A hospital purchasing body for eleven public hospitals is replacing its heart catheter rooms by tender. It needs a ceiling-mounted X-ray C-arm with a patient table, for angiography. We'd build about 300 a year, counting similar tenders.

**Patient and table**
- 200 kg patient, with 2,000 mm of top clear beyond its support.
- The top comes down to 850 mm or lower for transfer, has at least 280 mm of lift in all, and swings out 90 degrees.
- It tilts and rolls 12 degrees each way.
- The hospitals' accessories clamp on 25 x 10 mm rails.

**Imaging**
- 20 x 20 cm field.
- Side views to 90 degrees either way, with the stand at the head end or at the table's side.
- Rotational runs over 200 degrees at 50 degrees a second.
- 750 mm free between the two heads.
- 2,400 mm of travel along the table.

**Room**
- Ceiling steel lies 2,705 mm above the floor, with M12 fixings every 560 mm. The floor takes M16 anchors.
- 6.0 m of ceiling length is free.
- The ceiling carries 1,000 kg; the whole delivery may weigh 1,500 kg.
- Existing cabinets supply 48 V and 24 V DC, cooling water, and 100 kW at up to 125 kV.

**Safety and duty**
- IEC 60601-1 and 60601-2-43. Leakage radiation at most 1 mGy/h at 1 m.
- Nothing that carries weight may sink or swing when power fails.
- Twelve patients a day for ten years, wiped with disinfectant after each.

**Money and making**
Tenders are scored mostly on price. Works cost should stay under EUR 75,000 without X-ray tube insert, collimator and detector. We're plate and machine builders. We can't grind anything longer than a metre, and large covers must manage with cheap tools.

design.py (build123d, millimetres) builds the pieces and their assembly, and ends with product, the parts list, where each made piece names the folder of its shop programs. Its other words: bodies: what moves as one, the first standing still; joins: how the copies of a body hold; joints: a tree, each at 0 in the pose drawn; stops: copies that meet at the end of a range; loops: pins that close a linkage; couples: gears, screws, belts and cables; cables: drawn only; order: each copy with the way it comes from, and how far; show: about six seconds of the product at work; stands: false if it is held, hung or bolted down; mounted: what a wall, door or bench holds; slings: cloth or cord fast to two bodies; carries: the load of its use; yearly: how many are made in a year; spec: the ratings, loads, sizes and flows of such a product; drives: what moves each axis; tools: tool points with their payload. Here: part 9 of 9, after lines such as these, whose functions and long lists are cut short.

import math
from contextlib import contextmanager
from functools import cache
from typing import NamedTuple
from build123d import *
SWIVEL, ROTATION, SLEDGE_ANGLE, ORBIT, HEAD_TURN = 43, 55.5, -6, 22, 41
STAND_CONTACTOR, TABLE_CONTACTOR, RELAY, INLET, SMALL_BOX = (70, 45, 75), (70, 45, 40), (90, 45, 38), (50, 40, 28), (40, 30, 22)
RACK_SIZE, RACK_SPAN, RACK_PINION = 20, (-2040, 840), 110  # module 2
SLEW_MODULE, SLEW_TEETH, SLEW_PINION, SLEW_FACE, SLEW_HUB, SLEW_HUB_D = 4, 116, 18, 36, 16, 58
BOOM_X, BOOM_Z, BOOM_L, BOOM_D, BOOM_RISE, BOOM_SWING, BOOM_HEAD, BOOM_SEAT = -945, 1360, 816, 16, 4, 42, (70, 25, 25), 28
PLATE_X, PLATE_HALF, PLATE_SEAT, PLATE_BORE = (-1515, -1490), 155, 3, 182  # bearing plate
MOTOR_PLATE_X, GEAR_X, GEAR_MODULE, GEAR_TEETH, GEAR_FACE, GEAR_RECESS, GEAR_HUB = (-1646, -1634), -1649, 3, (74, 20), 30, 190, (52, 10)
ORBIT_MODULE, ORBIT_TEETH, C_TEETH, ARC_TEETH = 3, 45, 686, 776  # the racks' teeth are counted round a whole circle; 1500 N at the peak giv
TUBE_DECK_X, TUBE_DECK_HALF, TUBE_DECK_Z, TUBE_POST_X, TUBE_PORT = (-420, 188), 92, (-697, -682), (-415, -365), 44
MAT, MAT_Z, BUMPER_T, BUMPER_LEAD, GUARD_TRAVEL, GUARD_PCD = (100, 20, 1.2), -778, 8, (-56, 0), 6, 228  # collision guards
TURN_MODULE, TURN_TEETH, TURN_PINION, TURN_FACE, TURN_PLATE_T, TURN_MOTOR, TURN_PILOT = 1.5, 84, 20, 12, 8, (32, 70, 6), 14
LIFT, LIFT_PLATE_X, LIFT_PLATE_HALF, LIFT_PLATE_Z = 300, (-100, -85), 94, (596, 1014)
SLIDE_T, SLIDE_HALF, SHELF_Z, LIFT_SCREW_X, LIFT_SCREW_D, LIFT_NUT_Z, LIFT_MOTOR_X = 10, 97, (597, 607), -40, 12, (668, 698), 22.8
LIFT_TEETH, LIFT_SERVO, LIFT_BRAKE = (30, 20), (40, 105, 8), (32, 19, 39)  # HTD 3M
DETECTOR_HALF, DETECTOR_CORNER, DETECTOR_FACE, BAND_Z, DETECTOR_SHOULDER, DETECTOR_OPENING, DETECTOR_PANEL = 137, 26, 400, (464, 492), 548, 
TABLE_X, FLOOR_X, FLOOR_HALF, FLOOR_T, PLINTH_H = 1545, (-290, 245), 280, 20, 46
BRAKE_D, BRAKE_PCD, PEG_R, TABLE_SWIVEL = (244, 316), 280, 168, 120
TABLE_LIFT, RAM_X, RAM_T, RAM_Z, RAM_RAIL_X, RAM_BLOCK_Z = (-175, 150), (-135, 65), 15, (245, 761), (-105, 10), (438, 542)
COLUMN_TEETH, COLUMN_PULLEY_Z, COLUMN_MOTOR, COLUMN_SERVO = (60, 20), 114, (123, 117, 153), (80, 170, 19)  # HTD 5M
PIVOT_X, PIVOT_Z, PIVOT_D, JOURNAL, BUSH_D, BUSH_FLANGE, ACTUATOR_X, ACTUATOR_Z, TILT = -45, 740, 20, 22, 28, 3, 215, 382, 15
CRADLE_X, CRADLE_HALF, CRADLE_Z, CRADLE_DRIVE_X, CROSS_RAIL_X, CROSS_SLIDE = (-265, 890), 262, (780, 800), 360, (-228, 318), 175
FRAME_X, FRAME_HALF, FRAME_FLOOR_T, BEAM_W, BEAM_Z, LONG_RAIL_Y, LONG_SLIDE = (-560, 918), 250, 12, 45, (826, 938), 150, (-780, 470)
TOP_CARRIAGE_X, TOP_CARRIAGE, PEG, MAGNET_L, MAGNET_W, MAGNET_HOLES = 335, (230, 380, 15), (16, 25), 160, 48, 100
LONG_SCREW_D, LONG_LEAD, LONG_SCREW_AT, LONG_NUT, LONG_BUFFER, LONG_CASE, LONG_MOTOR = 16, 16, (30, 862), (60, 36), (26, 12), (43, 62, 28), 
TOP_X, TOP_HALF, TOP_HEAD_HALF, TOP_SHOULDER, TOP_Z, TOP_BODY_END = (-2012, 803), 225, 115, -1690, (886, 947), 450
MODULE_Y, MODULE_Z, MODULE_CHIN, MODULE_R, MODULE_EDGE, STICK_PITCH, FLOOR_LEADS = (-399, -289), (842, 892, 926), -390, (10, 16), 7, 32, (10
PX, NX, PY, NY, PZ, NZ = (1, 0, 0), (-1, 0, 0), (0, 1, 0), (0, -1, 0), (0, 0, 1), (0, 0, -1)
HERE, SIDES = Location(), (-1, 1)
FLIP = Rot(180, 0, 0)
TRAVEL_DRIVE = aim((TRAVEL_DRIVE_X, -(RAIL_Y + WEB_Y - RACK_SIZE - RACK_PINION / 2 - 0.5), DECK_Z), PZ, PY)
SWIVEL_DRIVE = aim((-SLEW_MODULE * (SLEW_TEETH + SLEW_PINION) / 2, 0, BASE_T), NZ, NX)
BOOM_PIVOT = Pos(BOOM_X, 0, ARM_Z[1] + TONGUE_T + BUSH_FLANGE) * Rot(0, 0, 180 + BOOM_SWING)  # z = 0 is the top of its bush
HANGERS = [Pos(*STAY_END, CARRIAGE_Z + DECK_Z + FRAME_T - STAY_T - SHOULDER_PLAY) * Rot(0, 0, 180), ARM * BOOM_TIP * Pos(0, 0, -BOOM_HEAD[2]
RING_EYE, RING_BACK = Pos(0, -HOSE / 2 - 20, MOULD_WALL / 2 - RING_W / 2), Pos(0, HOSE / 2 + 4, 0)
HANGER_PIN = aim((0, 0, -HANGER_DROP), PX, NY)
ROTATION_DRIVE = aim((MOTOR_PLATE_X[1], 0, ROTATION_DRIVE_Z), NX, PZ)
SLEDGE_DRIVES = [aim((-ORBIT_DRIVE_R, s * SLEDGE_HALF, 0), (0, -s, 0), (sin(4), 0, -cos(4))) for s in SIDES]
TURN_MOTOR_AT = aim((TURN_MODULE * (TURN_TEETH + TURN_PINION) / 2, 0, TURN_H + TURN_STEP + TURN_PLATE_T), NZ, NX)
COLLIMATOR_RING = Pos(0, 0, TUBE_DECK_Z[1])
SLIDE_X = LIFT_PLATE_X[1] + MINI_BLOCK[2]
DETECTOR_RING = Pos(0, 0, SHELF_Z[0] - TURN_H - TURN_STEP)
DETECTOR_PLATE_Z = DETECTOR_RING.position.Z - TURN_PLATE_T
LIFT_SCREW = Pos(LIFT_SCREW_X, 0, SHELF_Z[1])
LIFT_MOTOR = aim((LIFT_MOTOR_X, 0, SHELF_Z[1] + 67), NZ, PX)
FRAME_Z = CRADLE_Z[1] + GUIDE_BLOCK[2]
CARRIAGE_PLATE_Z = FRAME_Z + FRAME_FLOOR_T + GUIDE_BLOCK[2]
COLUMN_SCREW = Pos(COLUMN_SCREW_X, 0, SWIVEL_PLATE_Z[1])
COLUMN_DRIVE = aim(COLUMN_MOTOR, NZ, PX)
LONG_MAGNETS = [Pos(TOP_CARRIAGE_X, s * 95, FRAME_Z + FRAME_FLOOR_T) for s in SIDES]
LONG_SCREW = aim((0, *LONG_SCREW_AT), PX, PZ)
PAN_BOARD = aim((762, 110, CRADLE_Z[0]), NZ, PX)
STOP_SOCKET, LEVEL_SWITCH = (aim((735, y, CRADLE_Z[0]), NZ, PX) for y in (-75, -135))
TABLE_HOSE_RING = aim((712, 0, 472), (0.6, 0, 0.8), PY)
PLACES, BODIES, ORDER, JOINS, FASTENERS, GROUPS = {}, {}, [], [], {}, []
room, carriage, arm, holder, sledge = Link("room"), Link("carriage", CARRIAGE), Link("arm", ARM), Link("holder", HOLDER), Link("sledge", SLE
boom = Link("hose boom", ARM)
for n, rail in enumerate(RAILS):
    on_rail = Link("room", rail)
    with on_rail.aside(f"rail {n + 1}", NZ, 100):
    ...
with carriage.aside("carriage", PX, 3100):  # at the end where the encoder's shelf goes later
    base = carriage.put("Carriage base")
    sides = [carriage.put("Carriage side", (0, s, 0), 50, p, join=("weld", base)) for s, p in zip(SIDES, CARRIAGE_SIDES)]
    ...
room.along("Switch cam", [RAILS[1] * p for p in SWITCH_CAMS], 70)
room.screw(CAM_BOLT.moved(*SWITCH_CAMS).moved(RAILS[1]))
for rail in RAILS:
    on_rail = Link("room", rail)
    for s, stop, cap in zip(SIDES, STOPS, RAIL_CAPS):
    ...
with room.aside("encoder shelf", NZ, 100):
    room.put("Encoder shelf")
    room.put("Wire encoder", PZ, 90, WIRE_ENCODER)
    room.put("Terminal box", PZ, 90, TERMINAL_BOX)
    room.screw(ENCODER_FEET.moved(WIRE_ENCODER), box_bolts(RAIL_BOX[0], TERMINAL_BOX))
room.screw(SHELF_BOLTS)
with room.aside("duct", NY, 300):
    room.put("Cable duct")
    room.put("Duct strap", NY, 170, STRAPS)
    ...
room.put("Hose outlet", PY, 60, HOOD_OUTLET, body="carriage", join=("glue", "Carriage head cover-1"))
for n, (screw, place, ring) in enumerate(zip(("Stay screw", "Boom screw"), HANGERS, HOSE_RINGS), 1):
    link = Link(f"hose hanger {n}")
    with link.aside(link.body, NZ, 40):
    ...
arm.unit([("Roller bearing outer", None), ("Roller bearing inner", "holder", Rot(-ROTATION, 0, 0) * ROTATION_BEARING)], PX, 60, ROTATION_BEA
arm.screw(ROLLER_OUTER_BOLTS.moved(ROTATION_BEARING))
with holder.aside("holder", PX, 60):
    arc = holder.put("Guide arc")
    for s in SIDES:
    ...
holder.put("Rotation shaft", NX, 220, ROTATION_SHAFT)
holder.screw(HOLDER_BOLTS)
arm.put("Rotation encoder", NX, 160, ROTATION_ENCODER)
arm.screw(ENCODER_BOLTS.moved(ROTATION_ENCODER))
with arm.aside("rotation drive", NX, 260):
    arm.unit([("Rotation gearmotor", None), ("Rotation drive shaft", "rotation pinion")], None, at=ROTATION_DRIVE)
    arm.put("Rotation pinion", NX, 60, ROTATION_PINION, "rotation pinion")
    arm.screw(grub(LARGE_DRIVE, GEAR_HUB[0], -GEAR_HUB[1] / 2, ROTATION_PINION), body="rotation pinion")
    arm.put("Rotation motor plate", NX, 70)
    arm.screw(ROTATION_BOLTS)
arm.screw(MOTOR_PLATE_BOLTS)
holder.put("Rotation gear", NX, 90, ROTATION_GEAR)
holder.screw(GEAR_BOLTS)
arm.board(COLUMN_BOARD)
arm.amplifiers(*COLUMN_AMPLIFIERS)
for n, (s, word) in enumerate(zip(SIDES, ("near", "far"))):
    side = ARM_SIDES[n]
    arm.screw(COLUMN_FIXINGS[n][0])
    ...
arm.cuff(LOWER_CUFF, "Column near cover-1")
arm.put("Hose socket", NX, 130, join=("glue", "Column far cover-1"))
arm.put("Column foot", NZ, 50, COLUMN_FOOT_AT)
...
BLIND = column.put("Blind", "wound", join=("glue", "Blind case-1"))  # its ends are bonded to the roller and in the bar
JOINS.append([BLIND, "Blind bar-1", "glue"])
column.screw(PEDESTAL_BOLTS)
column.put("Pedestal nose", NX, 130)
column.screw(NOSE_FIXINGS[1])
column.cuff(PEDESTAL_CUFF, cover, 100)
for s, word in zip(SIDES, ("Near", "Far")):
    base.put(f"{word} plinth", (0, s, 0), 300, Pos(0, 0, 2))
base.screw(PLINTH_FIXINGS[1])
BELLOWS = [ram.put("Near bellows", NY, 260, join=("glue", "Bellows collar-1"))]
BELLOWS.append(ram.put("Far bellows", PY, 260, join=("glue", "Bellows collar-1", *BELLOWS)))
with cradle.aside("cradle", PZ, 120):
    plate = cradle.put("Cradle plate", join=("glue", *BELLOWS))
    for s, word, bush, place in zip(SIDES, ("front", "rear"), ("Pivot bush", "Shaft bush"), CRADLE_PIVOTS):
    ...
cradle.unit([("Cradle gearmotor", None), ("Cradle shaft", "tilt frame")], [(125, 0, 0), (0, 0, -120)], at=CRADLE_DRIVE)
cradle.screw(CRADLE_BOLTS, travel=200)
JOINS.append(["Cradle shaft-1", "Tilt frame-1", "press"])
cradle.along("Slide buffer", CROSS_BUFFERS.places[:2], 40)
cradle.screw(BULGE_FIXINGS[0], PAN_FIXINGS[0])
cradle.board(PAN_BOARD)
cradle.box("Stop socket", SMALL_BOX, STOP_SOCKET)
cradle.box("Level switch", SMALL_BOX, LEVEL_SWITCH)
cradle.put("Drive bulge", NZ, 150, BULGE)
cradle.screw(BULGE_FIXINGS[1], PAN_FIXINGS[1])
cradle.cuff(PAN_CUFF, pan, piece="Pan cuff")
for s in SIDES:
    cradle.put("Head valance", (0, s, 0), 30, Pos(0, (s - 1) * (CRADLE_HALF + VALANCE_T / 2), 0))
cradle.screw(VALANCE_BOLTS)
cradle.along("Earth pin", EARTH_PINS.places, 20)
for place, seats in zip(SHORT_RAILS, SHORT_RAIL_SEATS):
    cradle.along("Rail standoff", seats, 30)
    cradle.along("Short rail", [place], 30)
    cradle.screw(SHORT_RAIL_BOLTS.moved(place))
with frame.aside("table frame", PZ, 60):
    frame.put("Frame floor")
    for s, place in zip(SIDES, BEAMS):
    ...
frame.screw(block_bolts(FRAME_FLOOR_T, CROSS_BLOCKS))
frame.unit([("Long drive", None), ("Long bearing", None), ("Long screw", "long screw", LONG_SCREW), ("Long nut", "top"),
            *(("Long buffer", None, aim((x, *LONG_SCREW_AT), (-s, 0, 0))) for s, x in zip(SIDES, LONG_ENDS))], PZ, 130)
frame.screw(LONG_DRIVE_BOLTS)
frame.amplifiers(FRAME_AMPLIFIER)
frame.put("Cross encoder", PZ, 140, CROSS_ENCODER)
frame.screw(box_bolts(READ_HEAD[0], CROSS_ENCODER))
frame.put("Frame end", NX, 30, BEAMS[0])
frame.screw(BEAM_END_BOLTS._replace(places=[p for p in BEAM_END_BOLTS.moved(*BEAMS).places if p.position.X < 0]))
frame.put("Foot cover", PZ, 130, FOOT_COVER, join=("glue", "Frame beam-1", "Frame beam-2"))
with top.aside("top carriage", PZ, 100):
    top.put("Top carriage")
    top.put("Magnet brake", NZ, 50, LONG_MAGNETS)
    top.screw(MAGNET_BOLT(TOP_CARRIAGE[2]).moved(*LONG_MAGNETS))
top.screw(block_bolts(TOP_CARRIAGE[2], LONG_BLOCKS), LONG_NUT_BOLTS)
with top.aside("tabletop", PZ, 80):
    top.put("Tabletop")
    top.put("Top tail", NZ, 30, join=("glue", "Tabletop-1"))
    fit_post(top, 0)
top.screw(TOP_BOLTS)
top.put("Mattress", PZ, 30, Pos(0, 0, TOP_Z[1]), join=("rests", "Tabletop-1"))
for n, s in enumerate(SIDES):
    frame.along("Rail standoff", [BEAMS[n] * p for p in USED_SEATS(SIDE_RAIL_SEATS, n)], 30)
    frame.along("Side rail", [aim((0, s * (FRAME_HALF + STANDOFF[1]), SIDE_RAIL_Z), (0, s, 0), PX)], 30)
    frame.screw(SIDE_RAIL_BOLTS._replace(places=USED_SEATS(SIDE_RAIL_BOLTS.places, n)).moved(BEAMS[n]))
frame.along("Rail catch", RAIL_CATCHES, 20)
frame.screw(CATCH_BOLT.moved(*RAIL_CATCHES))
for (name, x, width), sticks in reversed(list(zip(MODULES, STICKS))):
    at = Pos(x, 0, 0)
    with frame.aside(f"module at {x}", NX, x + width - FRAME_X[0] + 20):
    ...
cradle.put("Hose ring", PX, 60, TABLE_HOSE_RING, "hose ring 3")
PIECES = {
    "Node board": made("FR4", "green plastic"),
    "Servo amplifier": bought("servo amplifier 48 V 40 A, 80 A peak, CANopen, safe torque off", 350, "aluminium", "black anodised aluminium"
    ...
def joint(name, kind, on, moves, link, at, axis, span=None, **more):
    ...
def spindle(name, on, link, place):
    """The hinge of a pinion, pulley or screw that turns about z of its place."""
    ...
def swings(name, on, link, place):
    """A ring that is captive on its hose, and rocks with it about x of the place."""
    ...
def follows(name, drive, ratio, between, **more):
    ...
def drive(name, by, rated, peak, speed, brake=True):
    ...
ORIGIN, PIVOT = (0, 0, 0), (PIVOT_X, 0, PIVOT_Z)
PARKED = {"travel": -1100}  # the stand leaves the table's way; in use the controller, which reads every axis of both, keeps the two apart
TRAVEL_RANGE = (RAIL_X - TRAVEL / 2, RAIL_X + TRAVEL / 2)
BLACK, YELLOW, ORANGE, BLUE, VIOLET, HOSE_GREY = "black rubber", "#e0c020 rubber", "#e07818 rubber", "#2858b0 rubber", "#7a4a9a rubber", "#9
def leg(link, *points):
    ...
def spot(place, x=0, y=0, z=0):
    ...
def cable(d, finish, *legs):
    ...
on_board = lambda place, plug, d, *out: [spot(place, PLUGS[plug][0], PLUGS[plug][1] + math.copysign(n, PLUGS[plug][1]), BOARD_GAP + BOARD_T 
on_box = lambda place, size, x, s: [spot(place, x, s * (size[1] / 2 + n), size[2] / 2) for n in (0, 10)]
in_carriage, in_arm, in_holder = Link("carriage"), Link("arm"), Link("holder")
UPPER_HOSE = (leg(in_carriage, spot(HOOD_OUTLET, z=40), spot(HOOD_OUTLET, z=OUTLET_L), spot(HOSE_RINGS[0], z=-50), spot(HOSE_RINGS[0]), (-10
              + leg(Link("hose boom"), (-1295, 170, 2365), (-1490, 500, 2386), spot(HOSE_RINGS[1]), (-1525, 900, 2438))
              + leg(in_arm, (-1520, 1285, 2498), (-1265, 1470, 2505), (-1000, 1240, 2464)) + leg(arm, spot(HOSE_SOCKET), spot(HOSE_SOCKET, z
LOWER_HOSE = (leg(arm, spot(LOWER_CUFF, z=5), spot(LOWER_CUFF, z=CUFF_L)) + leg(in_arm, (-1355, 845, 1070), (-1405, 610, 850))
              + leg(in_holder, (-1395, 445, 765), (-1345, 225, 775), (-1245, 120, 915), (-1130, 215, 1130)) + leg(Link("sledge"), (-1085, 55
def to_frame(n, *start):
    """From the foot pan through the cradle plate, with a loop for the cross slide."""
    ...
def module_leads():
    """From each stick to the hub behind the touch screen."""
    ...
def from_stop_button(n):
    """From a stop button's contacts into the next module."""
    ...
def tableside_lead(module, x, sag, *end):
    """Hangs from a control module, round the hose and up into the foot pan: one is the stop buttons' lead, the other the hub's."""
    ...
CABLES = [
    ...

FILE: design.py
    cable(5, BLACK, to_frame(8, *on_board(PAN_BOARD, "brakes", 5)), leg(frame, (160, 20, 826), (170, -30, 840), (225, -52, 856), (400, -56, 856), (590, -56, 856), (618, -28, 858)),
          leg(top, (590, 0, 866), (450, 0, 878), (390, -8, 880), (TOP_CARRIAGE_X + 20, -46, 880), (TOP_CARRIAGE_X + 20, -71, 880))),
    cable(5, BLACK, leg(top, *(spot(place, 50, -s * MAGNET_W / 2, 32) for s, place in zip(SIDES, LONG_MAGNETS)))),
    cable(4, YELLOW, leg(frame, *from_stop_button(0), *from_stop_button(1)[1::-1])),
    tableside_lead(2, FLOOR_LEADS[0], [(-150, -355, 786), (-60, -345, 762), (35, -335, 728)], (728, -10, 760), *on_box(STOP_SOCKET, SMALL_BOX, -8, -1)[::-1]),
    tableside_lead(3, FLOOR_LEADS[1], [(0, -355, 780), (30, -340, 730)], (728, 45, 750), (722, 110, 748), (735, 168, 750), (766, 178, 760), *on_board(PAN_BOARD, "bus", 8)[::-1]),
    *module_leads(),
]
product = {
    "name": "Ceiling-mounted angiography C-arm with patient table",
    "yearly": 300,
    "pieces": {name: piece if "bought" in piece else {"folder": name.lower().replace(" ", "_"), **piece} for name, piece in PIECES.items()},
    "bodies": BODIES,
    "joins": JOINS,  # screws in moving links are grade 10.9 and set with thread locker, which is not listed
    "joints": [
        joint("travel", "slide", "room", "carriage", carriage, ORIGIN, PX, TRAVEL_RANGE, after={"table swivel": 90}),
        joint("swivel", "hinge", "carriage", "arm", carriage, ORIGIN, NZ, (-135 - SWIVEL, 135 - SWIVEL)),
        joint("rotation", "hinge", "arm", "holder", arm, (PLATE_X[1], 0, 0), NX, (-150 - ROTATION, 180 - ROTATION)),
        joint("sledge", "hinge", "holder", "sledge", holder, ORIGIN, PY, (-32 - SLEDGE_ANGLE, 10 - SLEDGE_ANGLE)),
        joint("orbit", "hinge", "sledge", "C", holder, ORIGIN, PY, (-70 + SLEDGE_ANGLE - ORBIT, 90 + SLEDGE_ANGLE - ORBIT)),
        joint("detector lift", "slide", "C", "slide", c_arm, (SLIDE_X, 0, 650), NZ, (0, LIFT)),
        joint("detector turn", "hinge", "slide", "detector", c_arm, (0, 0, SHELF_Z[0]), PZ, (-90 - HEAD_TURN, 90 - HEAD_TURN)),
        joint("detector guard", "slide", "detector", "detector guard", detector, (0, 0, DETECTOR_PLATE_Z), PZ, (0, GUARD_TRAVEL), holds_by=["Guard plunger-1", "Guard switch-1"]),
        joint("collimator turn", "hinge", "C", "collimator", c_arm, (0, 0, TUBE_DECK_Z[1]), PZ, (-90 - HEAD_TURN, 90 - HEAD_TURN)),
        joint("table swivel", "hinge", "room", "table column", base, (0, 0, FLOOR_T), PZ, (-TABLE_SWIVEL, TABLE_SWIVEL), holds_by=["Swivel brake-1", "Floor plate-1"], after=PARKED),
        joint("table lift", "slide", "table column", "ram", base, (sum(RAM_RAIL_X) / 2, 0, 480), PZ, TABLE_LIFT, after=PARKED),
        joint("tilt", "hinge", "ram", "tilt frame", base, PIVOT, PY, (-TILT, TILT)),
        joint("cradle", "hinge", "tilt frame", "cradle", base, PIVOT, PX, (-TILT, TILT)),
        joint("cross slide", "slide", "cradle", "table frame", base, (0, 0, FRAME_Z), PY, (-CROSS_SLIDE, CROSS_SLIDE), holds_by=["Magnet brake-1", "Cradle plate-1"]),
        joint("long slide", "slide", "table frame", "top", base, (TOP_CARRIAGE_X, 0, CARRIAGE_PLATE_Z), PX, LONG_SLIDE, after=PARKED),
        joint("actuator swing", "hinge", "ram", "actuator", base, (ACTUATOR_X, 0, ACTUATOR_Z), PY),
        joint("actuator stroke", "slide", "actuator", "actuator rod", base, (ACTUATOR_X, 0, 550), PZ),
        spindle("travel pinion", "carriage", carriage, TRAVEL_DRIVE),
        spindle("swivel pinion", "carriage", carriage, SWIVEL_DRIVE),
        spindle("rotation pinion", "arm", arm, ROTATION_DRIVE),
        spindle("orbit pinion", "sledge", sledge, SLEDGE_DRIVES[0]),
        spindle("sledge pinion", "sledge", sledge, SLEDGE_DRIVES[1]),
        spindle("lift screw", "slide", slide, LIFT_SCREW),
        spindle("lift rotor", "slide", slide, LIFT_MOTOR * FLIP),
        spindle("detector pinion", "slide", slide, DETECTOR_RING * TURN_MOTOR_AT),
        spindle("collimator pinion", "collimator", collimator, COLLIMATOR_RING * TURN_MOTOR_AT),
        spindle("column screw", "table column", column, COLUMN_SCREW),
        spindle("column rotor", "table column", column, COLUMN_DRIVE * FLIP),
        spindle("long screw", "table frame", frame, LONG_SCREW),
        joint("hose boom", "hinge", "arm", "hose boom", arm, tuple(BOOM_PIVOT.position), PZ, (-130 - BOOM_SWING, 90 - BOOM_SWING), holds_by="load", after={"swivel": -90 - SWIVEL}),  # the hose draws it round, and ends its swing
        *(joint(f"hose hanger {n}", "hinge", on, f"hose hanger {n}", room, tuple(p.position), tuple(Plane(p).z_dir), holds_by="load") for n, on, p in zip((1, 2), ("carriage", "hose boom"), HANGERS)),
        *(joint(f"hose ring {n}", "hinge", f"hose hanger {n}", f"hose ring {n}", room, tuple((p * HANGER_PIN).position), tuple(Plane(p).x_dir), slack=True) for n, p in enumerate(HANGERS, 1)),
        swings("hose ring 3", "cradle", cradle, TABLE_HOSE_RING * RING_BACK),
    ],
    "loops": [{"between": ["actuator rod", "tilt frame"], "at": base.point(ACTUATOR_X, 0, PIVOT_Z), "axis": PY}],

    "couples": [
        follows("travel pinion", "travel", -360 / (math.pi * RACK_PINION), ["Travel pinion-1", "Travel rack-1"], unit=True),
        follows("swivel pinion", "swivel", -SLEW_TEETH / SLEW_PINION, ["Swivel pinion-1", "Slewing ring outer-1"]),
        follows("rotation pinion", "rotation", -GEAR_TEETH[0] / GEAR_TEETH[1], ["Rotation pinion-1", "Rotation gear-1"]),
        follows("sledge pinion", "sledge", ARC_TEETH / ORBIT_TEETH, ["Orbit pinion-2", "Arc rack-1"]),
        follows("orbit pinion", "orbit", -C_TEETH / ORBIT_TEETH, ["Orbit pinion-1", "C rack-1"]),
        follows("lift screw", "detector lift", -360 / 4, ["Lift screw-1", "Lift nut-1"], unit=True),
        follows("lift rotor", "lift screw", LIFT_TEETH[0] / LIFT_TEETH[1], ["Lift rotor-1", "Lift screw-1"], belt="Lift belt-1"),
        follows("detector pinion", "detector turn", TURN_TEETH / TURN_PINION, ["Turn pinion-2", "Turn ring outer-2"]),
        follows("collimator pinion", "collimator turn", -TURN_TEETH / TURN_PINION, ["Turn pinion-1", "Turn ring outer-1"]),
        follows("column screw", "table lift", -360 / 5, ["Column screw-1", "Column nut-1"], unit=True),
        follows("column rotor", "column screw", COLUMN_TEETH[0] / COLUMN_TEETH[1], ["Column rotor-1", "Column screw-1"], belt="Column belt-1"),
        follows("long screw", "long slide", -360 / LONG_LEAD, ["Long screw-1", "Long nut-1"], unit=True),
    ],
    "stops": [
        *({"joint": "travel", "at": at, "between": [f"Carriage deck-{deck}", f"Buffer-{buffer}"]} for at, deck, buffer in zip(TRAVEL_RANGE, (2, 1), (3, 4))),
        *({"joint": "detector lift", "at": at, "between": ["Slide plate-1", "Lift nut-1"]} for at in (0, LIFT)),
        {"joint": "table lift", "at": TABLE_LIFT[0], "between": ["Near ram side-1", "Swivel plate-1"]},
        {"joint": "table lift", "at": TABLE_LIFT[1], "between": ["Column nut-1", "Column screw-1"]},
        *({"joint": "table swivel", "at": s * TABLE_SWIVEL, "between": ["Stop peg-3", f"Stop peg-{n}"]} for s, n in zip(SIDES, (2, 1))),
        *({"joint": "cross slide", "at": s * CROSS_SLIDE, "between": ["Slide buffer-3", f"Slide buffer-{n}"]} for s, n in zip(SIDES, (1, 2))),
        *({"joint": "long slide", "at": at, "between": ["Long nut-1", f"Long buffer-{n}"]} for at, n in zip(LONG_SLIDE, (1, 2))),
        *({"joint": "detector guard", "at": at, "between": ["Guard plunger-1", "Guard switch-1"]} for at in (0, GUARD_TRAVEL)),
    ],
    # Ratings at the joints: motor torque (100 W 0.32, 400 W 1.27, 750 W 2.39, 1500 W 4.77 N m) x ratio x 0.85, held to what the gearbox bears.
    "drives": [
        drive("travel", ["Travel gearmotor", "Travel shaft"], 1400, 2600, 150),
        drive("swivel", ["Swivel gearmotor", "Swivel shaft"], 1500, 3000, 12),
        drive("rotation", ["Rotation gearmotor", "Rotation drive shaft"], 1200, 1600, 60),  # the C's weight gives 1080 N m at the steepest angulation
        drive("sledge", ["Orbit gearmotor-2", "Orbit shaft-2"], 1250, 1800, 15),
        drive("orbit", ["Orbit gearmotor-1", "Orbit shaft-1"], 1100, 1600, 17),
        drive("detector lift", ["Lift servo", "Lift rotor"], 640, 1500, 90),
        drive("detector turn", ["Turn gearmotor-2", "Turn shaft-2"], 16, 25, 25, False),
        drive("collimator turn", ["Turn gearmotor-1", "Turn shaft-1"], 16, 25, 25, False),
        drive("table lift", ["Column servo", "Column rotor"], 7600, 18000, 40),
        drive("tilt", ["Tilt actuator", "Tilt rod"], 5000, 6500, 2.5),
        drive("cradle", ["Cradle gearmotor", "Cradle shaft"], 1050, 1250, 3),  # a 200 kg patient at full cross slide gives 800 N m
        drive("long slide", ["Long drive", "Long screw"], 1250, 2000, 200),  # follows the hand on the pan handle, and bears the 610 N of a tilted patient
    ],
    "tools": [{"on": "Detector cap-1", "at": c_arm.point(0, 0, DETECTOR_FACE), "payload_kg": 0}, {"on": "Tabletop-1", "at": base.point(-900, 0, TOP_Z[1]), "payload_kg": 200}],
    "carries": [{"on": ["Tabletop-1"], "newtons": 2000}],
    "slings": [*([half, "ram", "cradle"] for half in BELLOWS), [BLIND, "table column", "ram"]],  # the bellows folds and the blind rolls up, and neither stops its axes
    "cables": CABLES,
    "order": ORDER,
    "show": [
        {"move": {"swivel": -SWIVEL, "hose boom": -55, "travel": -200, "rotation": -ROTATION, "orbit": SLEDGE_ANGLE - ORBIT, "sledge": -SLEDGE_ANGLE, "detector turn": -HEAD_TURN, "collimator turn": -HEAD_TURN}, "seconds": 2},
        {"move": {"travel": 0, "table lift": 60, "long slide": -300, "detector lift": 160}, "seconds": 1.2},
        {"move": {"rotation": -ROTATION - 80, "detector lift": 0}, "seconds": 1.3},
        {"move": {"rotation": 80 - ROTATION}, "seconds": 2},
        {"move": {"rotation": -ROTATION, "sledge": -10, "orbit": -42, "tilt": 3, "cradle": 5, "cross slide": 60}, "seconds": 1.5},
    ],
    "stands": False,
    # The ceiling bolts and floor anchors belong to the building, and are not drawn
    "mounted": [name for name in BODIES["room"] if name.rpartition("-")[0] in ("Rail clamp", "Rail saddle", "Duct strap", "Floor plate", "Floor socket")],
    "spec": {"grams": 1350000, "volts": 48},  # an estimate: stand with rails about 900 kg, table about 450 kg
}
